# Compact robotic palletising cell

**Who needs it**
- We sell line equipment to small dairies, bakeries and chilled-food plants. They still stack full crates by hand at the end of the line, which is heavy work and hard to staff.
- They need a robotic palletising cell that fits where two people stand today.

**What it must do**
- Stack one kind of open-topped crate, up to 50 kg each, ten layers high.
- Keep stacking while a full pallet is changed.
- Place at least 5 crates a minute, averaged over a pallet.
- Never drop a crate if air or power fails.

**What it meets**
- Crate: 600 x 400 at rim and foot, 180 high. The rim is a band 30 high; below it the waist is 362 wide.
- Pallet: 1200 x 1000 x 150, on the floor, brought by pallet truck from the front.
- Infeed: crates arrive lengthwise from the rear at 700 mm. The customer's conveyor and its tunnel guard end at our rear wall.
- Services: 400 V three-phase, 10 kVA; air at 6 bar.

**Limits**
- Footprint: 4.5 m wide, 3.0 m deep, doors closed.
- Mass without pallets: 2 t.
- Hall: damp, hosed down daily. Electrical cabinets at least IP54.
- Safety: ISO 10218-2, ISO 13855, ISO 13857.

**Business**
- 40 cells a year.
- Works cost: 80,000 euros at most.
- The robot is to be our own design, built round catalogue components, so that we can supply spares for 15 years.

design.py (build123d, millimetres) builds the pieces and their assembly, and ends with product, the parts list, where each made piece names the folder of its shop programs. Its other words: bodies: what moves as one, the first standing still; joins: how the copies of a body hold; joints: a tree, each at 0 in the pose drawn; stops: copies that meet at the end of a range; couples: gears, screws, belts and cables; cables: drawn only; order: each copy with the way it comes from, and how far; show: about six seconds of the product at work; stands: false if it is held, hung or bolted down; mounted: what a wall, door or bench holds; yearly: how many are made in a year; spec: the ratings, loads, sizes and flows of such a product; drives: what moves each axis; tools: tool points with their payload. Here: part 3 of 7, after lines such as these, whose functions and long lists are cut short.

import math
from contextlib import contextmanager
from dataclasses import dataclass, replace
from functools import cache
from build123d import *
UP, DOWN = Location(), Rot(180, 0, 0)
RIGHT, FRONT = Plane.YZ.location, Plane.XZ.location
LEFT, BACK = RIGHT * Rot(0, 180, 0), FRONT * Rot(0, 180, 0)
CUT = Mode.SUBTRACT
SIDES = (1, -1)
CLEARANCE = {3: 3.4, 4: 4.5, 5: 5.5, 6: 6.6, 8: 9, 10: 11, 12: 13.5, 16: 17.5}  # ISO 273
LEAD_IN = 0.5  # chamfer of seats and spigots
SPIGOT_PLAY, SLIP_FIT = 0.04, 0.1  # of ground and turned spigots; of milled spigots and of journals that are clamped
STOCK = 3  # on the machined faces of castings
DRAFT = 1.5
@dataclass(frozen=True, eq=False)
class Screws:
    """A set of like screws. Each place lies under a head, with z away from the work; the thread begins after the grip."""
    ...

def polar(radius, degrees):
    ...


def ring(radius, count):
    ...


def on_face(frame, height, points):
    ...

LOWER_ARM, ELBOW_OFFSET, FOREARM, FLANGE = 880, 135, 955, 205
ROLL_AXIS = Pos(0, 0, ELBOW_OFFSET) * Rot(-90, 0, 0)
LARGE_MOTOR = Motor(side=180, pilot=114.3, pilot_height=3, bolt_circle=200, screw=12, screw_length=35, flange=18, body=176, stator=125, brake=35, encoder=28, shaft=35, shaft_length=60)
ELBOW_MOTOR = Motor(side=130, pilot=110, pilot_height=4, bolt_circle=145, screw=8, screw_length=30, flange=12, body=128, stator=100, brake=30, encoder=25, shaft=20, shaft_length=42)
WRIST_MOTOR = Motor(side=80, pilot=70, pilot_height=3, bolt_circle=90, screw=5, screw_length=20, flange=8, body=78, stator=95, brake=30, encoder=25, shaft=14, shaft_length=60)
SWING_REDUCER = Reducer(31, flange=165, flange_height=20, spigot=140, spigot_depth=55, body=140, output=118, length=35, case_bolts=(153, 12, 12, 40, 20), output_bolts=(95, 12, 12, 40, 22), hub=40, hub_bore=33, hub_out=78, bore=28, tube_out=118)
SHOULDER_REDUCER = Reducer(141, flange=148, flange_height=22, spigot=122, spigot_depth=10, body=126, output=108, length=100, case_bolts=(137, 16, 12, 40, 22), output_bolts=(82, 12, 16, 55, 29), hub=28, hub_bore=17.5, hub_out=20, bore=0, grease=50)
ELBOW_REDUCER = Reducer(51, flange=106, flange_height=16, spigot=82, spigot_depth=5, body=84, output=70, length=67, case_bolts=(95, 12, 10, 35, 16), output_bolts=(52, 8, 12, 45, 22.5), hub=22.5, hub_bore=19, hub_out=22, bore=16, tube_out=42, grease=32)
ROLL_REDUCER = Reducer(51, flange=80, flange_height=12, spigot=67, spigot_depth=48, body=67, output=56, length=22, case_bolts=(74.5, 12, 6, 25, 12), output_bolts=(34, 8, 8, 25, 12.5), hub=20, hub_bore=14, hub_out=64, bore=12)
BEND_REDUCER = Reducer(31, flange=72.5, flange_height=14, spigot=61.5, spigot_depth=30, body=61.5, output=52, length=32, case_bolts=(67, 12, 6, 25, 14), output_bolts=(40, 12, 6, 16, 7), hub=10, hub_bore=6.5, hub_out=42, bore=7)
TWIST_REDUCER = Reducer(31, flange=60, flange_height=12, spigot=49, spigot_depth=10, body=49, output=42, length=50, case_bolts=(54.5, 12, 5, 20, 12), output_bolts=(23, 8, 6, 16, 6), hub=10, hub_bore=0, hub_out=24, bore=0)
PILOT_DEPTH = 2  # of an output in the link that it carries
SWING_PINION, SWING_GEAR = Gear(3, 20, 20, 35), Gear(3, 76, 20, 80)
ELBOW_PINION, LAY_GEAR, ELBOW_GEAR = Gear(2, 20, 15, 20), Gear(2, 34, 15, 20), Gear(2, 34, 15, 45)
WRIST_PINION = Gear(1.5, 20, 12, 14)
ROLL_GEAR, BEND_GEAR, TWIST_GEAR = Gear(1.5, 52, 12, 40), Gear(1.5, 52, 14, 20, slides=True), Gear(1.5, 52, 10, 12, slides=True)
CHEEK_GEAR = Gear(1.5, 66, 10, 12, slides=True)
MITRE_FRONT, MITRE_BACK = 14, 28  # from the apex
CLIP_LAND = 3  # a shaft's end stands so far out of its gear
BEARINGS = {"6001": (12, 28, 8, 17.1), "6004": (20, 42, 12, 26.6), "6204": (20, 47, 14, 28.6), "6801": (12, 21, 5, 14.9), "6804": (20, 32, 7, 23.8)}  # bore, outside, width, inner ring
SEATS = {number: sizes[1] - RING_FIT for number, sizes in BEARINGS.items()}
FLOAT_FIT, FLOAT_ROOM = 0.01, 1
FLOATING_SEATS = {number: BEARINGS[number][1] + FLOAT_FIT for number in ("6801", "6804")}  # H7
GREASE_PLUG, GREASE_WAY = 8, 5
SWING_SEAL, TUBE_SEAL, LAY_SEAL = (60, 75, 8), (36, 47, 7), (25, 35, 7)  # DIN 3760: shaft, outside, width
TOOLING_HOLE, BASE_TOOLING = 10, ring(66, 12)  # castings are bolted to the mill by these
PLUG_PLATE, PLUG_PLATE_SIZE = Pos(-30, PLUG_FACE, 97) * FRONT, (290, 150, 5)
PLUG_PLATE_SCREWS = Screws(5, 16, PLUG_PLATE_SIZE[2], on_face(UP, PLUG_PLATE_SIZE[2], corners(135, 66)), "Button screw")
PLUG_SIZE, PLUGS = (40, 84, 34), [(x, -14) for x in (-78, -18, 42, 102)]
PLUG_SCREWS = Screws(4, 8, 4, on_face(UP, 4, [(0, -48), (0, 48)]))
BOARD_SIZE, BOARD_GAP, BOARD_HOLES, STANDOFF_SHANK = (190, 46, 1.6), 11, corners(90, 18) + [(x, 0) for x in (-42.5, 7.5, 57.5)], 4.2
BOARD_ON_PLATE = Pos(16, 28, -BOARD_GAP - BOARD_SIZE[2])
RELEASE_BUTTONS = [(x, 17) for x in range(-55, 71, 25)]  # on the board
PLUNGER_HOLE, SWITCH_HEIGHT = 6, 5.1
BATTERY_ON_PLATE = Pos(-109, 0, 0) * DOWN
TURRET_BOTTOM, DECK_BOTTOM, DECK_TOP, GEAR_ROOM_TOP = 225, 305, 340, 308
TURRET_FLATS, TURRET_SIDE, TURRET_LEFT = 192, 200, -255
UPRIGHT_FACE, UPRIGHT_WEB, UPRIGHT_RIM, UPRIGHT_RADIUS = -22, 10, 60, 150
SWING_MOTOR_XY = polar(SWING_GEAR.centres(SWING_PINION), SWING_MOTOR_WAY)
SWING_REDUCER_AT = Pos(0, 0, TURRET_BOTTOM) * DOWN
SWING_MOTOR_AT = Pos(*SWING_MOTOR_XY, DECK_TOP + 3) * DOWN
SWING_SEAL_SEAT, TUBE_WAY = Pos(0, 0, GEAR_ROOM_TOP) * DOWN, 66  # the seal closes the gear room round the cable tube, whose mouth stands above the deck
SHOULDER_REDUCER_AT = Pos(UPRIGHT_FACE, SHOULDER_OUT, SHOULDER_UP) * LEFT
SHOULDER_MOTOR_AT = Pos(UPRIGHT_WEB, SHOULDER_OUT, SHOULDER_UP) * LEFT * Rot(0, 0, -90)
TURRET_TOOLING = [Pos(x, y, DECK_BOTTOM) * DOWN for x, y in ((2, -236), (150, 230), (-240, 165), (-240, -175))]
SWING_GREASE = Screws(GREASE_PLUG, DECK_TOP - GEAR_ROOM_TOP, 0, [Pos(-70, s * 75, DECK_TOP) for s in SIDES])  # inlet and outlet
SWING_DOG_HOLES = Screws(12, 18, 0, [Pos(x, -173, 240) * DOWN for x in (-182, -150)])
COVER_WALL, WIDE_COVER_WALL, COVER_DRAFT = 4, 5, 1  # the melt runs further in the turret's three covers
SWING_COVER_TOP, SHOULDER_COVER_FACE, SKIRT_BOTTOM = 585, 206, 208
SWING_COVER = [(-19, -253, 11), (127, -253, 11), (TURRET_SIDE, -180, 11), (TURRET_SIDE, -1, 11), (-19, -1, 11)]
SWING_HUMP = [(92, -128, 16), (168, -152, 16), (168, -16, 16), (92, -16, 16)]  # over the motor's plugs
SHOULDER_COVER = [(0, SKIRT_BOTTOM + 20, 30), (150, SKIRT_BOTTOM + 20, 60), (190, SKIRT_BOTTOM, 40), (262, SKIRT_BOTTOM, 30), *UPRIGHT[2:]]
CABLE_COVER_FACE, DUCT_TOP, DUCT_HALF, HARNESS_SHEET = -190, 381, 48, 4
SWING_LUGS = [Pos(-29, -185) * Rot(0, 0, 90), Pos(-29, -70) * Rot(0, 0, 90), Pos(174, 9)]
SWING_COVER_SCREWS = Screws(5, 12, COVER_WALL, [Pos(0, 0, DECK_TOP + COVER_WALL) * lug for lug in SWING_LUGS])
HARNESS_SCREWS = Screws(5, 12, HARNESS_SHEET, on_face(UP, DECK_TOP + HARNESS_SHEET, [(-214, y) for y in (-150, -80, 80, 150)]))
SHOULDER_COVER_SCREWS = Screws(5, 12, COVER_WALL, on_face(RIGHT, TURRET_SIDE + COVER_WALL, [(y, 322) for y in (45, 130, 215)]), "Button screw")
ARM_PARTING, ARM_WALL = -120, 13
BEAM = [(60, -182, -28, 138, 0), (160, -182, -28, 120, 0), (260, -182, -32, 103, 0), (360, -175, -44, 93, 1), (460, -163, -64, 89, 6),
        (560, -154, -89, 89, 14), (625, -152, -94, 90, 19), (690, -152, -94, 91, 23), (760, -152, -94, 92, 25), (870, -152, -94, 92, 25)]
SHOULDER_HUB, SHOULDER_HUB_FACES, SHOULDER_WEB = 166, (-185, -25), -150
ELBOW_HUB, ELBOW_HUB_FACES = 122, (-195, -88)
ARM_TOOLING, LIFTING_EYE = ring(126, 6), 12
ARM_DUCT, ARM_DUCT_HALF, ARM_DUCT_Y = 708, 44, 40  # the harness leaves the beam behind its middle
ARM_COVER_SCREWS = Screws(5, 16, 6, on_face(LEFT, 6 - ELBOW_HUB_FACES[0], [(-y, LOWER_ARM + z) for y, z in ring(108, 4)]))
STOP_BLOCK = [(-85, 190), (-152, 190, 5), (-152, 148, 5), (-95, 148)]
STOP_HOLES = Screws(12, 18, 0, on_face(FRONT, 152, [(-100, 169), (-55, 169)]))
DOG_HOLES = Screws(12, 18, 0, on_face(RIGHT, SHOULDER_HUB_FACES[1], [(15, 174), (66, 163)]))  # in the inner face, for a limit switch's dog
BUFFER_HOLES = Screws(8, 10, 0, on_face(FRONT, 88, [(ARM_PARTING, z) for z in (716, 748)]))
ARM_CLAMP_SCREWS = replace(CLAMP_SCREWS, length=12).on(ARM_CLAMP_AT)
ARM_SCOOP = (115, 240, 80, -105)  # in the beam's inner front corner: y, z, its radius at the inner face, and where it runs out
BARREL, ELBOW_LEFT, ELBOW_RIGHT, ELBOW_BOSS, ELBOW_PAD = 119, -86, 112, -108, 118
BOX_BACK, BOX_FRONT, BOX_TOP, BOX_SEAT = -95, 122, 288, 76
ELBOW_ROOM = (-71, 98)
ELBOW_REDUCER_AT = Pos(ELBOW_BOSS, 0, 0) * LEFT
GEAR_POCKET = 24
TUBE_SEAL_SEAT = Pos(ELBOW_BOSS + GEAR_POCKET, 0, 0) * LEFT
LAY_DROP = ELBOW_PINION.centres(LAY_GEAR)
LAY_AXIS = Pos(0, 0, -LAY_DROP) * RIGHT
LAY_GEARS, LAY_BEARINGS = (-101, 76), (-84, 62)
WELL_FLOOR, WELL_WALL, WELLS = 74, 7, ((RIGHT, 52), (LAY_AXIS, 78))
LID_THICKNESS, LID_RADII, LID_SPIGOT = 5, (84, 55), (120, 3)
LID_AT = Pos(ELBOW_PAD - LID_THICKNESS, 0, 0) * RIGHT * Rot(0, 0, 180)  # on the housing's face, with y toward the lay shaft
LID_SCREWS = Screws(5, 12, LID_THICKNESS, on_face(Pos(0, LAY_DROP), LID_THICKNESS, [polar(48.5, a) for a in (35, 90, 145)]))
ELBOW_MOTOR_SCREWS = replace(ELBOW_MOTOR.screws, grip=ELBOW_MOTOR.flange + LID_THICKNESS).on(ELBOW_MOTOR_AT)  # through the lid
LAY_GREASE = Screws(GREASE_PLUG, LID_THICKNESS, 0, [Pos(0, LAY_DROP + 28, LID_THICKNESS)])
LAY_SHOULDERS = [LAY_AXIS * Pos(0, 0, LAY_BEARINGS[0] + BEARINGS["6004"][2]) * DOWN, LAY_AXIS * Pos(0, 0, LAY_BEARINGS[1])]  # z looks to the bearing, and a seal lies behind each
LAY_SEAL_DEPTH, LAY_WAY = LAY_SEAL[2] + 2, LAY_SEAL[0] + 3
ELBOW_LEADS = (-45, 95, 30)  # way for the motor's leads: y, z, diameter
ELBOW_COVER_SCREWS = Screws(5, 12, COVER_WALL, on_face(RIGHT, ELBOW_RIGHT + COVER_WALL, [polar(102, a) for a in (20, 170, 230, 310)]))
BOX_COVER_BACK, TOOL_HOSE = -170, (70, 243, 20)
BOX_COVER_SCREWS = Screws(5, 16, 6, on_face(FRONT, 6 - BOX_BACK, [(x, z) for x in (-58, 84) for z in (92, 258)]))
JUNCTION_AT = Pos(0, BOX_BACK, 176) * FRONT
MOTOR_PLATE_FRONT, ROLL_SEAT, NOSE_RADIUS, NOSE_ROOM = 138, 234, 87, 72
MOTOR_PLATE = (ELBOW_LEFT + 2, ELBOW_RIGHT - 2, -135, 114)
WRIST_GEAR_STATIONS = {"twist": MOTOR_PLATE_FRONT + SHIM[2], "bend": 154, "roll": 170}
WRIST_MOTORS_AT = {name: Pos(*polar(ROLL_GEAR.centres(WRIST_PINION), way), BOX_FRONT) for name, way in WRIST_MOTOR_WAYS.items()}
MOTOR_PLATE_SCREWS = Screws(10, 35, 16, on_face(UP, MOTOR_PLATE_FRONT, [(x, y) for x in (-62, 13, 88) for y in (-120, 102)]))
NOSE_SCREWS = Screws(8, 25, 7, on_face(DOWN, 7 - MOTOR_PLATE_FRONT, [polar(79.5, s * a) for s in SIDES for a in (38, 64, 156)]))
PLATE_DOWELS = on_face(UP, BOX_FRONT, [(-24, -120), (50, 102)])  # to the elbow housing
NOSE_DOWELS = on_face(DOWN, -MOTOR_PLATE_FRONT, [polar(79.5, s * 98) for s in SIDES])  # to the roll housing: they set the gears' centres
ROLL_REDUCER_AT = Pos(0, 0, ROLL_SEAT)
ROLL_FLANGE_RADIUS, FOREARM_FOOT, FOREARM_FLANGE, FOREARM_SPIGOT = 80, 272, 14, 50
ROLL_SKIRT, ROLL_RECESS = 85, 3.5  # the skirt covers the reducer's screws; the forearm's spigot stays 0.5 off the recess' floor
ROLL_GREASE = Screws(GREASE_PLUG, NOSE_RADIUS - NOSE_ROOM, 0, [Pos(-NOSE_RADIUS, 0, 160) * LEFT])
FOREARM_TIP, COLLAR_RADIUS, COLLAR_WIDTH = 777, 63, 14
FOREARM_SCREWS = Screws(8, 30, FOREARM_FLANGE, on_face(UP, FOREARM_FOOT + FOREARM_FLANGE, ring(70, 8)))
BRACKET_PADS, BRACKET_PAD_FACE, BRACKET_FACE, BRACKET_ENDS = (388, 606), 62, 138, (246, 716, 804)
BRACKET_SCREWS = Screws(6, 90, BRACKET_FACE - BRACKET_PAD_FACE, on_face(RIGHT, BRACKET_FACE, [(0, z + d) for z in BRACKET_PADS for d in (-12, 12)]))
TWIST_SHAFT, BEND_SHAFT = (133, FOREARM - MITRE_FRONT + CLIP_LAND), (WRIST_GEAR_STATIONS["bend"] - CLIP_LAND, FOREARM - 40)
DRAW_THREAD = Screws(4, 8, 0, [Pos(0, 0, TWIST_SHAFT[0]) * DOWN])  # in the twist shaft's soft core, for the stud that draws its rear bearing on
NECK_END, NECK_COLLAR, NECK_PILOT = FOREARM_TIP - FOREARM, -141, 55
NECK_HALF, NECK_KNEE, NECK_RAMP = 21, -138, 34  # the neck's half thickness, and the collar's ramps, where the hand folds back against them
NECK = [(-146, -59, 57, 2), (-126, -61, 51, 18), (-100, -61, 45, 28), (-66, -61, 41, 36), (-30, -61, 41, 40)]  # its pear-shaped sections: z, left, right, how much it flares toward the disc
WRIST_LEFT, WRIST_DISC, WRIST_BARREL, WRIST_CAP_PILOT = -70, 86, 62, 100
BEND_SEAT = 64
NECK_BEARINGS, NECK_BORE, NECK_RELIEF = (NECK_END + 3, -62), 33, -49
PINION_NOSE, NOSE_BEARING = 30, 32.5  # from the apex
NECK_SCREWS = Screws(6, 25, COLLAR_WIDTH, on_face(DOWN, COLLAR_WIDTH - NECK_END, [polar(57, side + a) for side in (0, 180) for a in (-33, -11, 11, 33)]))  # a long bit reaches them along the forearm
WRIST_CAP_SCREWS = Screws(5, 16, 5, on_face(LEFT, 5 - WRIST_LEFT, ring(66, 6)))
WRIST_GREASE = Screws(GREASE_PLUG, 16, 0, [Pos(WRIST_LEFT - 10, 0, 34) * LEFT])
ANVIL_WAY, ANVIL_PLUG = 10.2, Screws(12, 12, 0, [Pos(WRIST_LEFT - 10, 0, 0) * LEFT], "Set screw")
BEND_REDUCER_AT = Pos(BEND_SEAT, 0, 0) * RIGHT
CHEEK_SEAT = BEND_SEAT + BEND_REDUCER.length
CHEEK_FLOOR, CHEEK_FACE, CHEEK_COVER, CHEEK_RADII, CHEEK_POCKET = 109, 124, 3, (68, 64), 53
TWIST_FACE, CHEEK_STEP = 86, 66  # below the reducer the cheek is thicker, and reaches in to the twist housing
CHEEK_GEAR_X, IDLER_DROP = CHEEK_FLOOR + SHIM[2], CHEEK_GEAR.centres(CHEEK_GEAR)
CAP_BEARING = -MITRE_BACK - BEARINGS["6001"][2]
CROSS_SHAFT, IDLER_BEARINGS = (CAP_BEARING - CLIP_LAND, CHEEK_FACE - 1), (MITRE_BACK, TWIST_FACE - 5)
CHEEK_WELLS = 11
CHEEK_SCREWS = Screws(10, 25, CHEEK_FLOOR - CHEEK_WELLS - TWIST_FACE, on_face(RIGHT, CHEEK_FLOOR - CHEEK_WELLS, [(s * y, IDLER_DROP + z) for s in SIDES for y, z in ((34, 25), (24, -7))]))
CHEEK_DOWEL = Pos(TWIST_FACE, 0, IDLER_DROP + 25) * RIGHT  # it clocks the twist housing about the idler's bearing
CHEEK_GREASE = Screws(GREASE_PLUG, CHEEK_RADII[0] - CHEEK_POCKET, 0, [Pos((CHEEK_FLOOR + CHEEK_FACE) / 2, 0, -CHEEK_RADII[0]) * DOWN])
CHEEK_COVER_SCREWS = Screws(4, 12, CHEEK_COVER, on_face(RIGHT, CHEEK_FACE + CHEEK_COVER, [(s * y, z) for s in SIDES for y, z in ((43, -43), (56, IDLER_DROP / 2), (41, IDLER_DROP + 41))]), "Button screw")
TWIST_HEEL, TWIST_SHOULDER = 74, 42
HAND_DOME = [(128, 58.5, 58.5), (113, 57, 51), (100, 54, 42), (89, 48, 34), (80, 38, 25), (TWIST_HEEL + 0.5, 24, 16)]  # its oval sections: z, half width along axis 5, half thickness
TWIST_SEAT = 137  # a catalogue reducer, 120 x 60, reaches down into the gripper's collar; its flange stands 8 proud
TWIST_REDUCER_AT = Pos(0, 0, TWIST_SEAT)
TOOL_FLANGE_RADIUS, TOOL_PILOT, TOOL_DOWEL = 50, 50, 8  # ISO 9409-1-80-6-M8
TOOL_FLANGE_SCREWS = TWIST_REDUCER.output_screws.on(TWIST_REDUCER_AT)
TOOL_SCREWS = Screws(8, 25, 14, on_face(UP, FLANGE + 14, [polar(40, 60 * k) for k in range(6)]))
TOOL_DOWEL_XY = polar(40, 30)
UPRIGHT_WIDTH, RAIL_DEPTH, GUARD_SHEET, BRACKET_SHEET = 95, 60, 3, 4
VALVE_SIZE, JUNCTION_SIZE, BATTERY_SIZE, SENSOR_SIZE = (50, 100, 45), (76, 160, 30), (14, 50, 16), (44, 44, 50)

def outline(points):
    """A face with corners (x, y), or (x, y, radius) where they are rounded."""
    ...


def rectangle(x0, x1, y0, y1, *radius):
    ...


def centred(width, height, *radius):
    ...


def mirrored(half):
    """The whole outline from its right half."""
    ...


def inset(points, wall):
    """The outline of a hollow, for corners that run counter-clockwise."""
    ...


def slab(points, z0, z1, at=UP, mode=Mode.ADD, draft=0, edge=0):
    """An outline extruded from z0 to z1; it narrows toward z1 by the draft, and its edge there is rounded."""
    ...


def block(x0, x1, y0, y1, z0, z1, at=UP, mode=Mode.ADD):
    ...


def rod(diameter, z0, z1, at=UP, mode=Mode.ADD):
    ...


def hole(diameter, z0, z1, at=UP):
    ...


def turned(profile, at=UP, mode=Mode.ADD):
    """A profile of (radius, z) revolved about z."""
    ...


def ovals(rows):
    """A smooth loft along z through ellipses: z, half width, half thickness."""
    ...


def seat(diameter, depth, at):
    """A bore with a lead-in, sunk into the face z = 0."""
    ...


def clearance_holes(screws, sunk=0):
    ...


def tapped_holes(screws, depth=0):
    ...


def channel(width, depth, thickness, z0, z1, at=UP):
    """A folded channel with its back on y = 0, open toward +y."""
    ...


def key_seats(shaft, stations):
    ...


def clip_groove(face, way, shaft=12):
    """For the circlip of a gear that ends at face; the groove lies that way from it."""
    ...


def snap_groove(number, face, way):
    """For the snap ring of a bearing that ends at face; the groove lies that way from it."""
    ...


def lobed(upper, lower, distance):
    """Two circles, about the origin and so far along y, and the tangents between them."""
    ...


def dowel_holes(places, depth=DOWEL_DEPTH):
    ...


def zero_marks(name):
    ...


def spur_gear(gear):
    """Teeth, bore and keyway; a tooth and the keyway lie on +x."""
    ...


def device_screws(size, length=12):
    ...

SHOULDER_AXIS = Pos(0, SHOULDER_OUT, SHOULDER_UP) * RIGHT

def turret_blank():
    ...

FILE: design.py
@cache
def turret_gear_room():
    with BuildPart() as part:
        turned([(0, TURRET_BOTTOM - 40), (SWING_REDUCER.spigot - STOCK, TURRET_BOTTOM - 40), (SWING_REDUCER.spigot - STOCK - 1, 276), (123, 276), (122, GEAR_ROOM_TOP, 4), (0, GEAR_ROOM_TOP)])
        rod(LARGE_MOTOR.pilot - 2 * STOCK, GEAR_ROOM_TOP, DECK_TOP + 20, Pos(*SWING_MOTOR_XY))
        rod(74, 270, DECK_TOP, Pos(*SWING_MOTOR_XY))
        rod(TUBE_WAY, 290, DECK_TOP + 20)
    return part.part


@cache
def turret_motor_room():
    with BuildPart() as part:
        turned([(0, UPRIGHT_FACE - 20), (54, UPRIGHT_FACE - 20), (54, UPRIGHT_WEB + STOCK), (116, UPRIGHT_WEB + STOCK), (119, UPRIGHT_WEB - 2), (125, UPRIGHT_WEB - 2), (127, UPRIGHT_RIM + 20), (0, UPRIGHT_RIM + 20)], SHOULDER_AXIS)
        slab([(62, DECK_TOP + 6, 10), (246, DECK_TOP + 6, 10), (246, 470, 10), (150, 432, 120), (62, 462, 10)], UPRIGHT_RIM + 20, UPRIGHT_WEB - 2, RIGHT, edge=6)
        slab([(-20, DECK_TOP), (46, DECK_TOP), (46, 392, 20), (-20, 392)], UPRIGHT_FACE - 20, UPRIGHT_RIM + 9, RIGHT)  # way for the harness
    return part.part


@cache
def make_turret():
    with BuildPart() as part:
        add(turret_blank())
        add([turret_gear_room(), turret_motor_room()], mode=CUT)
        hole(500, TURRET_BOTTOM - 10, TURRET_BOTTOM)
        seat(2 * SWING_REDUCER.spigot, SWING_REDUCER.spigot_depth + 1, SWING_REDUCER_AT)
        tapped_holes(SWING_REDUCER.case_screws.on(SWING_REDUCER_AT))
        seat(SWING_SEAL[1], SWING_SEAL[2] + 1, SWING_SEAL_SEAT)
        block(-95, 95, -95, 95, -10, 0, SWING_MOTOR_AT, CUT)
        seat(LARGE_MOTOR.pilot, 6, SWING_MOTOR_AT * DOWN)
        tapped_holes(LARGE_MOTOR.screws.on(SWING_MOTOR_AT))
        hole(2 * UPRIGHT_RADIUS + 10, 0, 10, SHOULDER_REDUCER_AT)
        seat(2 * SHOULDER_REDUCER.spigot, SHOULDER_REDUCER.spigot_depth + 1, SHOULDER_REDUCER_AT)
        tapped_holes(SHOULDER_REDUCER.case_screws.on(SHOULDER_REDUCER_AT))
        hole(240, -10, 0, SHOULDER_MOTOR_AT)
        seat(LARGE_MOTOR.pilot, 6, SHOULDER_MOTOR_AT * DOWN)
        tapped_holes(LARGE_MOTOR.screws.on(SHOULDER_MOTOR_AT), depth=22)
        block(TURRET_SIDE, 300, -300, 300, DECK_BOTTOM - 1, DECK_TOP + 1, mode=CUT)
        hole(TOOLING_HOLE, DECK_BOTTOM - DECK_TOP, 0, TURRET_TOOLING)
        for screws in (SWING_COVER_SCREWS, HARNESS_SCREWS, SHOULDER_COVER_SCREWS, SWING_GREASE, SWING_DOG_HOLES):
            tapped_holes(screws)
        zero_marks("Turret")
    return part.part

def beam(rows, wall=0, corner=14):
    """The lower arm's beam, lofted through sections that lean in from the parting."""
    sections, lean = [], math.tan(math.radians(2 * DRAFT))
    for height, outer, inner, half, ahead in rows:
        side = [(outer + wall, half - wall - lean * (ARM_PARTING - outer), corner), (ARM_PARTING, half - wall), (inner - wall, half - wall - lean * (inner - ARM_PARTING), corner)]
        sections.append(Pos(0, ahead, height) * outline([(p[0], -p[1], *p[2:]) for p in side] + side[::-1]).outer_wire())
    add(Solid.make_loft(sections))


def both_ways(points, left, right, parting, at=RIGHT, edge=4):
    for end in (left, right):
        slab(points, parting, end, at, draft=DRAFT, edge=edge)


def arm_scoop(wall=0):
    y, z, radius, end = ARM_SCOOP
    face = SHOULDER_HUB_FACES[1] + 1
    turned([(0, end - wall), (10 + wall / 2, end - wall), (radius + 1.4 * wall, face), (0, face)], Pos(0, y, z) * RIGHT, CUT)


ELBOW_IN_LOWER = Pos(0, 0, LOWER_ARM) * RIGHT
LIFTING_LUG = ELBOW_IN_LOWER * Rot(0, 0, 40)
SHOULDER_FLANGE_X, ELBOW_FLANGE_X = UPRIGHT_FACE - SHOULDER_REDUCER.length, ELBOW_BOSS - ELBOW_REDUCER.length
ARM_DUCT_OUTLINE = rectangle(ARM_DUCT_Y - ARM_DUCT_HALF, ARM_DUCT_Y + ARM_DUCT_HALF, ARM_DUCT, LOWER_ARM, 20)


@cache
def lower_arm_blank():
    with BuildPart() as part:
        outer, inner = SHOULDER_HUB_FACES
        beam(BEAM)
        beam([(z, -135, x + 4, half - 22, ahead) for z, _, x, half, ahead in BEAM[3:8]], corner=4)  # raised panel
        arm_scoop()
        turned([(0, outer), (SHOULDER_HUB - 3, outer, 6), (SHOULDER_HUB, ARM_PARTING), (SHOULDER_HUB - 3, inner, 4), (0, inner)], RIGHT)
        outer, inner = ELBOW_HUB_FACES
        turned([(0, outer - STOCK), (ELBOW_HUB - 2, outer - STOCK), (ELBOW_HUB, ARM_PARTING), (ELBOW_HUB - 1, inner, 3), (0, inner)], ELBOW_IN_LOWER)
        slab(ARM_DUCT_OUTLINE, ARM_PARTING - 10, outer - STOCK, RIGHT, draft=DRAFT)
        both_ways(STOP_BLOCK, -128, -31, ARM_PARTING, edge=3)
        both_ways([(-80, 180), (-78, 380), (-90, 380), (-138, 180)], -130, -52, ARM_PARTING, edge=0)  # rib over the stop block
        both_ways(rectangle(-88, -58, 700, 765, 6), -148, -98, ARM_PARTING)  # pad for a buffer of axis 3
        both_ways(rectangle(-24, 24, 100, 160, 20), -138, -102, ARM_PARTING, LIFTING_LUG)
        floor = SHOULDER_FLANGE_X + PILOT_DEPTH + STOCK
        turned([(0, floor), (114, floor), (118, floor - STOCK), (151, floor - STOCK, 6), (154, 0), (0, 0)], RIGHT, CUT)
        turned([(0, SHOULDER_WEB), (140, SHOULDER_WEB, 8), (143, -200), (0, -200)], RIGHT, CUT)
        floor = ELBOW_FLANGE_X + PILOT_DEPTH + STOCK
        turned([(0, floor), (76, floor), (80, floor - STOCK + 1), (108, floor - STOCK + 1, 6), (110.5, -80), (0, -80)], ELBOW_IN_LOWER, CUT)
    return part.part


@cache
def lower_arm_room():
    with BuildPart() as part:
        beam([(182, -182, -29, 116, 0), *BEAM[2:9]], ARM_WALL, 6)
        arm_scoop(ARM_WALL)
        slab(rectangle(-34, 34, 95, 215, 15), -200, -153, RIGHT)
        block(-200, -171, -40, 40, 138, 230, mode=CUT)
        slab(rectangle(ARM_DUCT_Y - 30, ARM_DUCT_Y + 30, 720, 758, 12), -225, -125, RIGHT)
    return part.part


SHOULDER_JOINT_SCREWS = SHOULDER_REDUCER.output_screws.on(Pos(UPRIGHT_FACE, 0, 0) * LEFT)
ELBOW_JOINT_SCREWS = ELBOW_REDUCER.output_screws.on(Pos(ELBOW_BOSS, 0, LOWER_ARM) * LEFT)
# Grease goes into the reducers of axes 2 and 3, and out again, through the arm's hubs, under the covers
SHOULDER_GREASE = Screws(GREASE_PLUG, SHOULDER_FLANGE_X - SHOULDER_WEB, 0, [Pos(SHOULDER_WEB, s * SHOULDER_REDUCER.grease, 0) * LEFT for s in SIDES])
ELBOW_GREASE = Screws(GREASE_PLUG, ELBOW_FLANGE_X - ELBOW_HUB_FACES[0], 0, [Pos(ELBOW_HUB_FACES[0], s * ELBOW_REDUCER.grease, LOWER_ARM) * LEFT for s in SIDES])


@cache
def make_lower_arm():
    with BuildPart() as part:
        add(lower_arm_blank())
        add(lower_arm_room(), mode=CUT)
        for frame, x, unit in ((RIGHT, SHOULDER_FLANGE_X, SHOULDER_REDUCER), (ELBOW_IN_LOWER, ELBOW_FLANGE_X, ELBOW_REDUCER)):
            hole(2 * unit.output, x, x + 10, frame)
            hole(2 * unit.output + 22, x + PILOT_DEPTH, x + 10, frame)
        block(-210, ELBOW_HUB_FACES[0], -130, 130, ARM_DUCT - 10, LOWER_ARM + 130, mode=CUT)
        hole(2 * ELBOW_REDUCER.bore, -200, -170, ELBOW_IN_LOWER)
        clearance_holes(SHOULDER_JOINT_SCREWS.under_washers, sunk=3)
        clearance_holes(ELBOW_JOINT_SCREWS.under_washers)
        for screws in (ARM_COVER_SCREWS, STOP_HOLES, DOG_HOLES, BUFFER_HOLES, ARM_CLAMP_SCREWS, SHOULDER_GREASE, ELBOW_GREASE):
            tapped_holes(screws)
        zero_marks("Lower arm")
        hole(LIFTING_EYE, -140, -100, LIFTING_LUG * Pos(0, 140))
        hole(TOOLING_HOLE, SHOULDER_WEB - 2, SHOULDER_FLANGE_X + 10, on_face(RIGHT, 0, ARM_TOOLING))
    return part.part


@cache
def elbow_housing_blank():
    with BuildPart() as part:
        turned([(0, ELBOW_BOSS - STOCK), (ELBOW_REDUCER.flange, ELBOW_BOSS - STOCK), (ELBOW_REDUCER.flange + 1, ELBOW_LEFT), (BARREL - 2, ELBOW_LEFT, 3), (BARREL, 0), (BARREL - 2, ELBOW_RIGHT), (0, ELBOW_RIGHT)], RIGHT)
        slab(lobed(*(r + 1 for r in LID_RADII), LAY_DROP), -2, STOCK, LID_AT, draft=2 * DRAFT)
        both_ways([(BOX_BACK - STOCK - 2, 20, 10), (60, -30, 10), (BOX_FRONT + STOCK + 2, -4, 8), (BOX_FRONT + STOCK + 2, BOX_TOP, 14), (BOX_BACK - STOCK - 2, BOX_TOP, 14)], ELBOW_LEFT, ELBOW_RIGHT, 0, edge=0)
        both_ways([(5, -100), (19, -128, 5), (75, -106, 5), (75, -85)], -78, 100, 0, edge=0)  # rib under the barrel
        for axis, diameter in WELLS:
            slab(centred(diameter - 2 * STOCK, diameter - 2 * STOCK, diameter / 2 - STOCK - 0.5), ELBOW_PAD, WELL_FLOOR + STOCK, axis, CUT, draft=DRAFT)
    return part.part


@cache
def elbow_housing_room():
    with BuildPart() as part:
        slab([(102, -106, 100), (102, BOX_TOP - 14, 8), (BOX_BACK + 14, BOX_TOP - 14, 8), (BOX_BACK + 14, 68, 10), (-106, 35, 40), (-106, -106, 106)], *ELBOW_ROOM, RIGHT, edge=4)
        pinion, gear = (diameter / 2 + WELL_WALL for _, diameter in WELLS)
        hole(2 * pinion, WELL_FLOOR - WELL_WALL, ELBOW_RIGHT, RIGHT)
        slab([(-gear, -BARREL), (gear, -BARREL), (gear, gear, gear - 1), (-gear, gear, gear - 1)], WELL_FLOOR - WELL_WALL, ELBOW_RIGHT, LAY_AXIS, CUT)
        hole(BEARINGS["6004"][1] + 14, -LAY_SEAL_DEPTH - 3, 10, LAY_SHOULDERS)
        slab([(-70, -92, 6), (17, -92, 6), (17, -45, 6), (96, -45, 6), (96, 45, 6), (17, 45, 6), (17, 92, 6), (-70, 92, 6)], 95, BOX_FRONT + 40, ROLL_AXIS)
        slab(rectangle(-62, 88, 102, 250, 15), 70, 40 - BOX_BACK, FRONT)
        turned([(0, -140), (ELBOW_REDUCER.spigot - STOCK, -140), (ELBOW_REDUCER.spigot - STOCK, ELBOW_BOSS + GEAR_POCKET - STOCK), (21, ELBOW_BOSS + GEAR_POCKET - STOCK), (21, -60), (0, -60)], RIGHT)
        rod(ELBOW_LEADS[2], 90, 130, Pos(0, *ELBOW_LEADS[:2]) * RIGHT)
    return part.part


@cache
def make_elbow_housing():
    with BuildPart() as part:
        add(elbow_housing_blank())
        add(elbow_housing_room(), mode=CUT)
        block(-100, 130, BOX_FRONT, 140, -20, BOX_TOP + 5, mode=CUT)
        block(-100, 130, -110, BOX_BACK, BOX_SEAT, BOX_TOP + 5, mode=CUT)
        hole(230, 0, 10, ELBOW_REDUCER_AT)
        seat(2 * ELBOW_REDUCER.spigot, GEAR_POCKET, ELBOW_REDUCER_AT)
        tapped_holes(ELBOW_REDUCER.case_screws.on(ELBOW_REDUCER_AT))
        seat(TUBE_SEAL[1], TUBE_SEAL[2] + 1, TUBE_SEAL_SEAT)
        hole(2 * BARREL, 0, 10, LID_AT)
        seat(LID_SPIGOT[0], LID_SPIGOT[1] + 1, LID_AT)
        for axis, diameter in WELLS:
            hole(diameter, WELL_FLOOR, ELBOW_PAD, axis)
        tapped_holes(ELBOW_MOTOR_SCREWS, depth=16)
        tapped_holes(LID_SCREWS.on(LID_AT))
        for shoulder in LAY_SHOULDERS:
            seat(SEATS["6004"], BEARINGS["6004"][2], shoulder * Pos(0, 0, BEARINGS["6004"][2]))
            seat(LAY_SEAL[1], LAY_SEAL_DEPTH, shoulder)
            hole(LAY_WAY, -LAY_SEAL_DEPTH - 4, 0, shoulder)
        hole(TOOL_HOSE[2], 90, ELBOW_PAD, Pos(0, *TOOL_HOSE[:2]) * RIGHT)
        tapped_holes(MOTOR_PLATE_SCREWS.on(ROLL_AXIS), depth=21)
        dowel_holes([ROLL_AXIS * place for place in PLATE_DOWELS])
        zero_marks("Elbow housing")
        for screws in (ELBOW_COVER_SCREWS, BOX_COVER_SCREWS, device_screws(JUNCTION_SIZE).on(JUNCTION_AT)):
            tapped_holes(screws, depth=15)
    return part.part


@cache
def forearm_blank():
    with BuildPart() as part:
        foot, neck, collar = FOREARM_FOOT - 3 - STOCK, FOREARM_FOOT + FOREARM_FLANGE, FOREARM_TIP - COLLAR_WIDTH
        turned([(0, foot), (ROLL_FLANGE_RADIUS, foot), (ROLL_FLANGE_RADIUS, neck + 2), (60, neck + 2), (60, neck + 4), (56, 302, 20), (56, 356, 3), (53, 362, 3), (47.5, collar - 4), (47.5, collar - 2), (COLLAR_RADIUS, collar - 2), (COLLAR_RADIUS, FOREARM_TIP + 3 + STOCK), (0, FOREARM_TIP + 3 + STOCK)])
        slab(centred(40, 60, 8), 20, BRACKET_PAD_FACE, [Pos(0, 0, z) * RIGHT for z in BRACKET_PADS], draft=2 * DRAFT)
    return part.part


@cache
def forearm_room():
    with BuildPart() as part:
        turned([(0, 210), (44, 210), (44, 360), (38, FOREARM_TIP - 35, 15), (22, FOREARM_TIP - 17, 8), (22, FOREARM_TIP + 55), (0, FOREARM_TIP + 55)])
    return part.part


FOREARM_SPIGOTS = (FOREARM_SPIGOT - SLIP_FIT / 2, (NECK_PILOT - SLIP_FIT) / 2)


@cache
def make_forearm():
    with BuildPart() as part:
        add(forearm_blank())
        add(forearm_room(), mode=CUT)
        for face, way, spigot in zip((FOREARM_FOOT, FOREARM_TIP), (-1, 1), FOREARM_SPIGOTS):
            turned([(90, face), (spigot, face), (spigot, face + 3 * way), (0, face + 3 * way), (0, face + 20 * way), (90, face + 20 * way)], mode=CUT)
        turned(rectangle(61, 90, FOREARM_FOOT + FOREARM_FLANGE, FOREARM_FOOT + FOREARM_FLANGE + 4), mode=CUT)
        clearance_holes(FOREARM_SCREWS)
        turned(rectangle(48.5, 70, FOREARM_TIP - COLLAR_WIDTH - 4, FOREARM_TIP - COLLAR_WIDTH), mode=CUT)
        clearance_holes(NECK_SCREWS.on(Pos(0, 0, FOREARM)))
        tapped_holes(BRACKET_SCREWS, depth=24)
    return part.part


def neck_section(z, left, right, flare):
    """An oval that is thinnest where the hand folds back against it, and full where it flows into the disc."""
    middle, half, spots = (left + right) / 2, (right - left) / 2, [polar(1, 15 * k) for k in range(24)]
    points = [Vector(middle + half * c, (NECK_HALF + flare * min(c, 0) ** 2) * s * (1 + 0.25 * c * c), z) for c, s in spots]
    return Wire([Edge.make_spline(points, periodic=True, parameters=list(range(25)))])


@cache
def wrist_neck():
    with BuildPart() as part:
        turned([(0, NECK_END - STOCK), (COLLAR_RADIUS, NECK_END - STOCK), (COLLAR_RADIUS, NECK_COLLAR, 3), (0, NECK_COLLAR)])
        ramp = NECK_HALF + 70 * math.tan(math.radians(NECK_RAMP))
        slab([(NECK_HALF, NECK_KNEE), (ramp, NECK_KNEE - 70), (ramp, NECK_KNEE)], -70, 70, [RIGHT, LEFT], CUT)
        add(Solid.make_loft([neck_section(*row) for row in NECK]))
    return part.part


@cache
def wrist_housing_blank():
    with BuildPart() as part:
        left, right = WRIST_LEFT - STOCK, BEND_SEAT + STOCK
        turned([(0, left), (WRIST_DISC - 1, left, 3), (WRIST_DISC, -62), (WRIST_DISC - 1, -50, 3), (76, -46, 5), (74, -36, 4), (66, -31, 4), (WRIST_BARREL, -22, 8),
                (WRIST_BARREL, 16, 15), (BEND_REDUCER.flange, 40, 15), (BEND_REDUCER.flange, right), (0, right)], RIGHT)
        add(wrist_neck())
    return part.part


@cache
def wrist_housing_room():
    with BuildPart() as part:
        mouth = WRIST_CAP_PILOT / 2 - STOCK
        turned([(0, WRIST_LEFT - 30), (mouth, WRIST_LEFT - 30), (mouth, -58, 4), (62, -53, 4), (62, -41, 4), (54, -29, 6), (54, 18, 6), (mouth, 28), (mouth, BEND_SEAT), (0, BEND_SEAT)], RIGHT)
        rod(2 * (BEND_REDUCER.spigot - STOCK), 2 - BEND_REDUCER.spigot_depth, 30, BEND_REDUCER_AT)
        rod(52, NECK_RELIEF, -20)
        rod(26, NECK_END - 30, -20)
    return part.part


@cache
def make_wrist_housing():
    with BuildPart() as part:
        add(wrist_housing_blank())
        add(wrist_housing_room(), mode=CUT)
        for face, pilot, depth in ((Pos(WRIST_LEFT, 0, 0) * LEFT, WRIST_CAP_PILOT, 7), (BEND_REDUCER_AT, 2 * BEND_REDUCER.spigot, BEND_REDUCER.spigot_depth + 1)):
            hole(180, 0, 10, face)
            seat(pilot, depth, face)
        hole(140, NECK_END - 10, NECK_END)
        seat(NECK_PILOT, 4, Pos(0, 0, NECK_END) * DOWN)
        seat(SEATS["6204"], NECK_BEARINGS[0] + BEARINGS["6204"][2] - NECK_END - 4, Pos(0, 0, NECK_END + 4) * DOWN)
        hole(NECK_BORE, NECK_END, NECK_BEARINGS[1] - 2)
        hole(SEATS["6804"], NECK_END, NECK_RELIEF)
        tapped_holes(NECK_SCREWS)
        tapped_holes(WRIST_CAP_SCREWS)
        tapped_holes(BEND_REDUCER.case_screws.on(BEND_REDUCER_AT))
        zero_marks("Wrist housing")
    return part.part


IDLER_AXIS = Pos(0, 0, IDLER_DROP) * RIGHT


@cache
def twist_housing_blank():
    """A full dome that lies along the neck at the end of the range, and widens beside the neck to take the cheek."""
    with BuildPart() as part:
        foot, rim = TWIST_SEAT + STOCK, TWIST_REDUCER.flange
        turned([(0, foot), (rim, foot), (rim - 0.3, TWIST_SEAT - 12, 1), (0, TWIST_SEAT - 12)])
        ovals(HAND_DOME)
        slab(mirrored([(26, TWIST_HEEL, 22), (27.6, foot)]), 0, TWIST_SHOULDER + 8, RIGHT)
        slab(rectangle(TWIST_SHOULDER, TWIST_FACE + STOCK + 1.5, -35, 35, 5), foot, TWIST_HEEL, draft=DRAFT, edge=3)
        slab(rectangle(TWIST_SHOULDER - 1, TWIST_FACE + STOCK + 1, -46, 46, 5), foot, IDLER_DROP + 12, draft=DRAFT, edge=3)
    return part.part


@cache
def twist_housing_room():
    with BuildPart() as part:
        floor = TWIST_HEEL + 4.5
        turned([(0, floor + 0.5), (10, floor + 0.5), (23, IDLER_DROP - 2, 6), (24, TWIST_SEAT + 30), (0, TWIST_SEAT + 30)])
        slab(mirrored([(21.5, floor, 20), (21.5, TWIST_SEAT + 30)]), 0, MITRE_BACK - 1, RIGHT)
    return part.part


@cache
def make_twist_housing():
    with BuildPart() as part:
        add(twist_housing_blank())
        add(twist_housing_room(), mode=CUT)
        block(-100, 100, -80, 80, TWIST_SEAT, TWIST_SEAT + 10, mode=CUT)
        block(TWIST_FACE, 100, -80, 80, 50, TWIST_SEAT, mode=CUT)
        seat(2 * TWIST_REDUCER.spigot, TWIST_REDUCER.spigot_depth + 1, TWIST_REDUCER_AT)
        seat(SEATS["6001"], TWIST_FACE - IDLER_BEARINGS[0], IDLER_AXIS * Pos(0, 0, TWIST_FACE))
        hole(24, 20, TWIST_FACE, IDLER_AXIS)
        tapped_holes(TWIST_REDUCER.case_screws.on(TWIST_REDUCER_AT))
        tapped_holes(CHEEK_SCREWS)
        dowel_holes(CHEEK_DOWEL)
        zero_marks("Twist housing")
    return part.part


# ================================================================ the arm's machined pieces


@cache
def make_plug_plate():
    with BuildPart() as part:
        width, height, thickness = PLUG_PLATE_SIZE
        slab(centred(width, height, 6), 0, thickness)
        slab(rectangle(-13, 13, -32, 8, 6), 0, thickness, on_face(UP, 0, PLUGS), CUT)
        clearance_holes(PLUG_PLATE_SCREWS)
        tapped_holes(PLUG_SCREWS.on(*on_face(UP, thickness, PLUGS)), depth=thickness)
        tapped_holes(device_screws(BATTERY_SIZE).on(BATTERY_ON_PLATE), depth=thickness)
        hole(STANDOFF_SHANK, 0, 20, on_face(BOARD_ON_PLATE, 0, BOARD_HOLES))
        hole(PLUNGER_HOLE, 0, 20, on_face(BOARD_ON_PLATE, 0, RELEASE_BUTTONS))
    return part.part


@cache
def make_release_board():
    with BuildPart() as part:
        slab(centred(*BOARD_SIZE[:2]), 0, BOARD_SIZE[2])
        hole(3.2, 0, BOARD_SIZE[2], on_face(UP, 0, BOARD_HOLES))
    return part.part


@cache
def make_swing_pinion():
    with BuildPart() as part:
        spur_gear(SWING_PINION)
    return part.part


@cache
def make_swing_gear():
    with BuildPart() as part:
        spur_gear(SWING_GEAR)
    return part.part


@cache
def make_elbow_pinion():
    with BuildPart() as part:
        spur_gear(ELBOW_PINION)
    return part.part


@cache
def make_lay_gear():
    with BuildPart() as part:
        spur_gear(LAY_GEAR)
    return part.part


@cache
def make_elbow_gear():
    with BuildPart() as part:
        spur_gear(ELBOW_GEAR)
    return part.part


@cache
def make_wrist_pinion():
    with BuildPart() as part:
        spur_gear(WRIST_PINION)
    return part.part


@cache
def make_roll_gear():
    with BuildPart() as part:
        spur_gear(ROLL_GEAR)
    return part.part


@cache
def make_bend_gear():
    with BuildPart() as part:
        spur_gear(BEND_GEAR)
    return part.part


@cache
def make_twist_gear():
    with BuildPart() as part:
        spur_gear(TWIST_GEAR)
    return part.part


@cache
def make_cheek_gear():
    with BuildPart() as part:
        spur_gear(CHEEK_GEAR)
    return part.part


def stepped_shaft(diameter, ends, collar, collar_ends):
    r, (z0, z1), (c0, c1) = diameter / 2, ends, collar_ends
    return [(0, z0), (r - LEAD_IN, z0), (r, z0 + LEAD_IN), (r, c0), (collar / 2, c0), (collar / 2, c1), (r, c1), (r, z1 - LEAD_IN), (r - LEAD_IN, z1), (0, z1)]


def plain_shaft(diameter, ends):
    return [spot for k, spot in enumerate(stepped_shaft(diameter, ends, diameter, ends)) if not 2 < k < 7]


LAY_SHAFT = stepped_shaft(20, (LAY_GEARS[0] - 1, LAY_GEARS[1] + LAY_GEAR.width + 1), LAY_SEAL[0], (LAY_BEARINGS[0] + BEARINGS["6004"][2], LAY_BEARINGS[1]))
LAY_KEYS = [x + LAY_GEAR.width / 2 for x in LAY_GEARS]
IDLER_SHAFT = stepped_shaft(12, (MITRE_FRONT - CLIP_LAND, CROSS_SHAFT[1]), 16, (IDLER_BEARINGS[0] + BEARINGS["6001"][2], IDLER_BEARINGS[1]))
MITRE_KEY = (MITRE_FRONT + MITRE_BACK) / 2
IDLER_KEYS = [MITRE_KEY, CHEEK_GEAR_X + CHEEK_GEAR.width / 2]
CROSS_KEYS = [-MITRE_KEY, IDLER_KEYS[1]]
TWIST_KEYS = [WRIST_GEAR_STATIONS["twist"] + TWIST_GEAR.width / 2, FOREARM - MITRE_KEY]
BEND_KEYS = [WRIST_GEAR_STATIONS["bend"] + BEND_GEAR.width / 2, BEND_SHAFT[1] - 8]
IDLER_CLIP, CROSS_CLIP, TWIST_CLIP = (MITRE_FRONT, -1), (-MITRE_FRONT, 1), (FOREARM - MITRE_FRONT, 1)
CHEEK_CLIP, TWIST_GEAR_CLIP, BEND_CLIP = (CHEEK_GEAR_X + CHEEK_GEAR.width, 1), (WRIST_GEAR_STATIONS["twist"] + TWIST_GEAR.width, 1), (WRIST_GEAR_STATIONS["bend"], -1)
# Twist shaft and cross shaft each have a fixed bearing at their mitre gear: these circlips hold its inner ring, and a snap ring and a shoulder its outer ring
NOSE_CLIP, CAP_CLIP = (FOREARM - NOSE_BEARING - BEARINGS["6801"][2], -1), (CAP_BEARING, -1)
CROSS_CLIPS, TWIST_CLIPS = (CAP_CLIP, CROSS_CLIP, CHEEK_CLIP), (TWIST_GEAR_CLIP, NOSE_CLIP, TWIST_CLIP)
BEND_SHAFT_BORE = 14


@cache
def make_lay_shaft():
    with BuildPart() as part:
        turned(LAY_SHAFT)
        key_seats(20, LAY_KEYS)
    return part.part


@cache
def make_idler_shaft():
    with BuildPart() as part:
        turned(IDLER_SHAFT)
        clip_groove(*IDLER_CLIP)
        clip_groove(*CHEEK_CLIP)
        key_seats(12, IDLER_KEYS)
    return part.part


@cache
def make_cross_shaft():
    """This and the next two are cut from ground h6 shafting."""
    with BuildPart() as part:
        turned(plain_shaft(12, CROSS_SHAFT))
        for clip in CROSS_CLIPS:
            clip_groove(*clip)
        key_seats(12, CROSS_KEYS)
    return part.part


@cache
def make_twist_shaft():
    with BuildPart() as part:
        turned(plain_shaft(12, TWIST_SHAFT))
        for clip in TWIST_CLIPS:
            clip_groove(*clip)
        key_seats(12, TWIST_KEYS)
        tapped_holes(DRAW_THREAD)
    return part.part


@cache
def make_bend_shaft():
    with BuildPart() as part:
        rod(20, *BEND_SHAFT)
        hole(BEND_SHAFT_BORE, *BEND_SHAFT)
        clip_groove(*BEND_CLIP, 20)
        key_seats(20, BEND_KEYS)
    return part.part


NECK_SPACER = (22, 0.8, NECK_BEARINGS[1] - NECK_BEARINGS[0] - BEARINGS["6204"][2])
MITRE_SPACER = rectangle(6.05, 7.4, 0, NOSE_BEARING - MITRE_BACK)
# From a bearing's inner ring to a gear
IDLER_SPACER = rectangle(6.05, 8, IDLER_BEARINGS[1] + BEARINGS["6001"][2], CHEEK_GEAR_X)
BEND_SPACER = rectangle(10.05, 11.9, WRIST_GEAR_STATIONS["bend"] + BEND_GEAR.width, WRIST_GEAR_STATIONS["roll"] + 2)


@cache
def make_neck_spacer():
    with BuildPart() as part:
        diameter, wall, length = NECK_SPACER
        rod(diameter, 0, length)
        hole(diameter - 2 * wall, 0, length)
    return part.part


@cache
def make_mitre_spacer():
    """Faced to set the mesh."""
    with BuildPart() as part:
        turned(MITRE_SPACER)
    return part.part


@cache
def make_idler_spacer():
    with BuildPart() as part:
        turned(IDLER_SPACER)
    return part.part


@cache
def make_bend_spacer():
    with BuildPart() as part:
        turned(BEND_SPACER)
    return part.part


LID_MOTOR_HOLES = Screws(ELBOW_MOTOR.screw, ELBOW_MOTOR.screw_length, LID_THICKNESS, on_face(UP, LID_THICKNESS, ring(ELBOW_MOTOR.bolt_circle / 2, 4)))


@cache
def make_gear_lid():
    with BuildPart() as part:
        slab(lobed(*LID_RADII, LAY_DROP), 0, LID_THICKNESS)
        rod(LID_SPIGOT[0] - SPIGOT_PLAY, -LID_SPIGOT[1], 0)
        seat(ELBOW_MOTOR.pilot, LID_THICKNESS + LID_SPIGOT[1], Pos(0, 0, LID_THICKNESS))
        clearance_holes(LID_MOTOR_HOLES)
        clearance_holes(LID_SCREWS)
        tapped_holes(LAY_GREASE, depth=LID_THICKNESS)
    return part.part

@cache
def make_motor_plate():
    with BuildPart() as part:
        slab(rectangle(*MOTOR_PLATE, 10), BOX_FRONT, MOTOR_PLATE_FRONT)
        for at in WRIST_MOTORS_AT.values():
            seat(WRIST_MOTOR.pilot, WRIST_MOTOR.pilot_height + 1, at * DOWN)
            hole(35, 0, 20, at)
            tapped_holes(WRIST_MOTOR.screws.on(at), depth=16)
        seat(FLOATING_SEATS["6801"], MOTOR_PLATE_FRONT - TWIST_SHAFT[0] + FLOAT_ROOM, Pos(0, 0, MOTOR_PLATE_FRONT))
        clearance_holes(MOTOR_PLATE_SCREWS)
        clearance_holes(NOSE_SCREWS, sunk=9)
        dowel_holes([place * DOWN for place in PLATE_DOWELS + NOSE_DOWELS], MOTOR_PLATE_FRONT - BOX_FRONT)
    return part.part


ROLL_HOUSING = [(NOSE_ROOM, MOTOR_PLATE_FRONT), (NOSE_RADIUS, MOTOR_PLATE_FRONT), (NOSE_RADIUS, 200), (NOSE_RADIUS - 3, 204), (NOSE_RADIUS - 3, ROLL_SEAT - 1), (NOSE_RADIUS - 4, ROLL_SEAT),
                (ROLL_REDUCER.spigot + LEAD_IN, ROLL_SEAT), (ROLL_REDUCER.spigot, ROLL_SEAT - LEAD_IN), (ROLL_REDUCER.spigot, 200), (NOSE_ROOM, 186)]


@cache
def make_roll_housing():
    with BuildPart() as part:
        turned(ROLL_HOUSING)
        tapped_holes(NOSE_SCREWS)
        tapped_holes(ROLL_GREASE)
        dowel_holes(NOSE_DOWELS)
        zero_marks("Roll housing")
        tapped_holes(ROLL_REDUCER.case_screws.on(ROLL_REDUCER_AT))
    return part.part


ROLL_FACE = ROLL_SEAT + ROLL_REDUCER.length
ROLL_FLANGE = [(14, ROLL_FACE), (ROLL_REDUCER.output, ROLL_FACE), (ROLL_REDUCER.output, ROLL_FACE - PILOT_DEPTH), (ROLL_REDUCER.flange + 1.5, ROLL_FACE - PILOT_DEPTH), (ROLL_REDUCER.flange + 1.5, ROLL_SEAT + 3),
               (ROLL_SKIRT, ROLL_SEAT + 3), (ROLL_SKIRT, FOREARM_FOOT - 4), (ROLL_FLANGE_RADIUS + 1, FOREARM_FOOT), (FOREARM_SPIGOT + LEAD_IN, FOREARM_FOOT), (FOREARM_SPIGOT, FOREARM_FOOT - LEAD_IN),
               (FOREARM_SPIGOT, FOREARM_FOOT - ROLL_RECESS), (14, FOREARM_FOOT - ROLL_RECESS)]


@cache
def make_roll_flange():
    with BuildPart() as part:
        turned(ROLL_FLANGE)
        clearance_holes(ROLL_REDUCER.output_screws.on(ROLL_REDUCER_AT))
        tapped_holes(FOREARM_SCREWS, depth=FOREARM_FOOT - ROLL_FACE + PILOT_DEPTH)
        zero_marks("Roll flange")
    return part.part


CAP_SPIGOT, CAP_SEAT, CAP_NOSE = (WRIST_CAP_PILOT - SPIGOT_PLAY) / 2, SEATS["6001"] / 2, 3 - MITRE_BACK
CAP_SNAP = ("6001", -MITRE_BACK, 1)
WRIST_CAP = [(0, WRIST_LEFT - 10), (72, WRIST_LEFT - 10), (76, WRIST_LEFT - 6), (76, WRIST_LEFT), (CAP_SPIGOT, WRIST_LEFT), (CAP_SPIGOT, WRIST_LEFT + 5.5), (CAP_SPIGOT - LEAD_IN, WRIST_LEFT + 6), (22, WRIST_LEFT + 6), (22, CAP_NOSE),
             (CAP_SEAT + LEAD_IN, CAP_NOSE), (CAP_SEAT, CAP_NOSE - LEAD_IN), (CAP_SEAT, CAP_BEARING), (11, CAP_BEARING), (11, CROSS_SHAFT[0] - 2), (0, CROSS_SHAFT[0] - 2)]


@cache
def make_wrist_cap():
    with BuildPart() as part:
        turned(WRIST_CAP)
        snap_groove(*CAP_SNAP)
        clearance_holes(WRIST_CAP_SCREWS.seen_from(RIGHT), sunk=5)
        tapped_holes(WRIST_GREASE.seen_from(RIGHT))
        hole(ANVIL_WAY, WRIST_LEFT - 10, CROSS_SHAFT[0])
        tapped_holes(ANVIL_PLUG.seen_from(RIGHT))
    return part.part


CHEEK_JOINT_SCREWS = BEND_REDUCER.output_screws.on(Pos(BEND_SEAT, 0, 0) * RIGHT)
CHEEK_JOINT_WELLS = CHEEK_FLOOR - CHEEK_SEAT - CHEEK_JOINT_SCREWS.grip
CHEEK_SHAFTS = [UP, Pos(0, IDLER_DROP)]


@cache
def make_cheek():
    """Each gear has a round pocket, so that the walls stay thick at the waist, where the hand's weight bends it."""
    with BuildPart() as part:
        slab(lobed(*CHEEK_RADII, IDLER_DROP), TWIST_FACE, CHEEK_FACE)
        block(-70, 70, -70, CHEEK_STEP, TWIST_FACE, CHEEK_SEAT - PILOT_DEPTH, mode=CUT)
        hole(2 * CHEEK_POCKET, CHEEK_FLOOR, CHEEK_FACE, CHEEK_SHAFTS)
        hole(2 * BEND_REDUCER.output, CHEEK_SEAT - PILOT_DEPTH, CHEEK_SEAT)
        outside, width = SEATS["6001"], BEARINGS["6001"][2]
        seat(outside, width, Pos(0, 0, CHEEK_FLOOR))
        seat(outside, IDLER_BEARINGS[1] + width - TWIST_FACE, Pos(0, IDLER_DROP, TWIST_FACE) * DOWN)
        hole(20, TWIST_FACE, CHEEK_FLOOR, CHEEK_SHAFTS)
        clearance_holes(CHEEK_JOINT_SCREWS.seen_from(RIGHT), sunk=CHEEK_JOINT_WELLS)
        clearance_holes(CHEEK_SCREWS.seen_from(RIGHT), sunk=CHEEK_WELLS)
        tapped_holes(CHEEK_COVER_SCREWS.seen_from(RIGHT))
        tapped_holes(CHEEK_GREASE.seen_from(RIGHT))
        dowel_holes(RIGHT.inverse() * CHEEK_DOWEL * DOWN, CHEEK_FLOOR - TWIST_FACE)
        zero_marks("Cheek")
    return part.part


@cache
def make_cheek_cover():
    with BuildPart() as part:
        slab(lobed(CHEEK_RADII[0] - 1, CHEEK_RADII[1] - 1, IDLER_DROP), 0, CHEEK_COVER)
        clearance_holes(CHEEK_COVER_SCREWS.seen_from(RIGHT * Pos(0, 0, CHEEK_FACE)))
    return part.part


TWIST_OUT = TWIST_SEAT + TWIST_REDUCER.length
TOOL_FLANGE_WELLS, TOOL_DOWEL_AT = FLANGE - TWIST_OUT - TOOL_FLANGE_SCREWS.grip, Pos(*TOOL_DOWEL_XY, FLANGE)
TOOL_FLANGE = [(10, TWIST_OUT), (TWIST_REDUCER.output, TWIST_OUT), (TWIST_REDUCER.output, TWIST_OUT - PILOT_DEPTH), (TOOL_FLANGE_RADIUS, TWIST_OUT - PILOT_DEPTH), (TOOL_FLANGE_RADIUS, FLANGE - 1), (TOOL_FLANGE_RADIUS - 1, FLANGE),
               (TOOL_PILOT / 2 + LEAD_IN, FLANGE), (TOOL_PILOT / 2, FLANGE - LEAD_IN), (TOOL_PILOT / 2, FLANGE - 6), (10, FLANGE - 6)]


@cache
def make_tool_flange():
    with BuildPart() as part:
        turned(TOOL_FLANGE)
        clearance_holes(TOOL_FLANGE_SCREWS, sunk=TOOL_FLANGE_WELLS)
        tapped_holes(TOOL_SCREWS)
        dowel_holes(TOOL_DOWEL_AT)
        zero_marks("Tool flange")
    return part.part


BRACKET_BLOCK = (30, 50, BRACKET_FACE - 3 - BRACKET_PAD_FACE)


@cache
def make_bracket_post():
    with BuildPart() as part:
        width, length, height = BRACKET_BLOCK
        block(-width / 2, width / 2, -length / 2, length / 2, 0, height)
        hole(CLEARANCE[6], 0, height, on_face(UP, 0, [(0, -12), (0, 12)]))
    return part.part


@cache
def make_hose_bracket():
    with BuildPart() as part:
        start, tail, end = BRACKET_ENDS
        channel(58, 22, GUARD_SHEET, start, tail, Pos(BRACKET_FACE, 0) * Rot(0, 0, 90))
        block(BRACKET_FACE - 3, BRACKET_FACE, -22, 4, tail, end)
        for z in BRACKET_PADS:  # lugs that shield the posts
            lug = [(BRACKET_PAD_FACE + 2, z - 18, 18), (BRACKET_FACE - 22, z - 18), (BRACKET_FACE - 22, z + 18), (BRACKET_PAD_FACE + 2, z + 18, 18)]
            slab(lug, GUARD_SHEET - 29, -29, FRONT)
        slab(centred(7, 26, 3.5), BRACKET_FACE - 3, BRACKET_FACE, on_face(RIGHT, 0, [(0, z) for z in (450, 490, 530)]), CUT)  # for hose ties
        hole(7, BRACKET_FACE - 3, BRACKET_FACE, on_face(RIGHT, 0, [(0, start + 25), (-9, end - 18)]))
        clearance_holes(BRACKET_SCREWS)
    return part.part


# ================================================================ the arm's covers

BOX_COVER = rectangle(ELBOW_LEFT + 6, ELBOW_RIGHT - 6, 30, BOX_TOP - 9, 24)
COVER_WELLS = {"Shoulder cover": 3, "Cable cover": 58, "Arm cover": 80, "Elbow cover": 50, "Box cover": 70}  # how deep the screws' heads are sunk


def swing_cover_shape(wall):
    slab(inset(SWING_COVER, wall), DECK_TOP, SWING_COVER_TOP - wall, draft=COVER_DRAFT, edge=7 - wall)
    slab(inset(SWING_HUMP, wall), SWING_COVER_TOP - 8, SWING_COVER_TOP + 26 - wall, draft=12, edge=7 - wall)
    turned([(0, TURRET_SIDE - 12), (20 - wall, TURRET_SIDE - 12), (20 - wall, TURRET_SIDE + 9 - wall, 6 - wall), (0, TURRET_SIDE + 9 - wall)], Pos(0, -75, DECK_TOP + 24) * RIGHT)  # breather
    slab([(-215, -1), (-120, -1), (-120, 25)], 112 + wall, 140 - wall, Pos(0, 0, SWING_COVER_TOP - wall) * RIGHT)  # rib up to the hump


@cache
def swing_cover_skin():
    with BuildPart() as part:
        swing_cover_shape(0)
        slab([(-8, -12), (8, -12), (8, 8, 6), (-8, 8, 6)], DECK_TOP, DECK_TOP + COVER_WALL, SWING_LUGS, draft=3)
    return part.part


@cache
def swing_cover_hollow():
    with BuildPart() as part:
        swing_cover_shape(WIDE_COVER_WALL)
        slab(rectangle(-2, 164, -25, 10), DECK_TOP, SWING_COVER_TOP - 30, draft=COVER_DRAFT)
        slab(rectangle(-25, 5, 4 - DUCT_HALF, 10), DECK_TOP, DUCT_TOP - 4, draft=COVER_DRAFT)
    return part.part


@cache
def make_swing_cover():
    with BuildPart() as part:
        add(swing_cover_skin())
        add(swing_cover_hollow(), mode=CUT)
        clearance_holes(SWING_COVER_SCREWS)
    return part.part


def shoulder_cover_shape(wall):
    slab(inset(SHOULDER_COVER, wall), UPRIGHT_RIM, SHOULDER_COVER_FACE - wall, RIGHT, draft=COVER_DRAFT, edge=22 - wall)
    slab(inset(centred(160, 16, 7), wall), SHOULDER_COVER_FACE - 6, SHOULDER_COVER_FACE + 8 - wall, on_face(RIGHT, 0, [(112, z) for z in (265, 297)]), draft=5, edge=6 - wall)  # beads


@cache
def shoulder_cover_skin():
    with BuildPart() as part:
        shoulder_cover_shape(0)
        turned([(0, SHOULDER_COVER_FACE - 1), (19, SHOULDER_COVER_FACE - 1), (18.5, SHOULDER_COVER_FACE + 10, 3), (0, SHOULDER_COVER_FACE + 10)], Pos(0, 180, 281) * RIGHT)  # boss between the beads
    return part.part
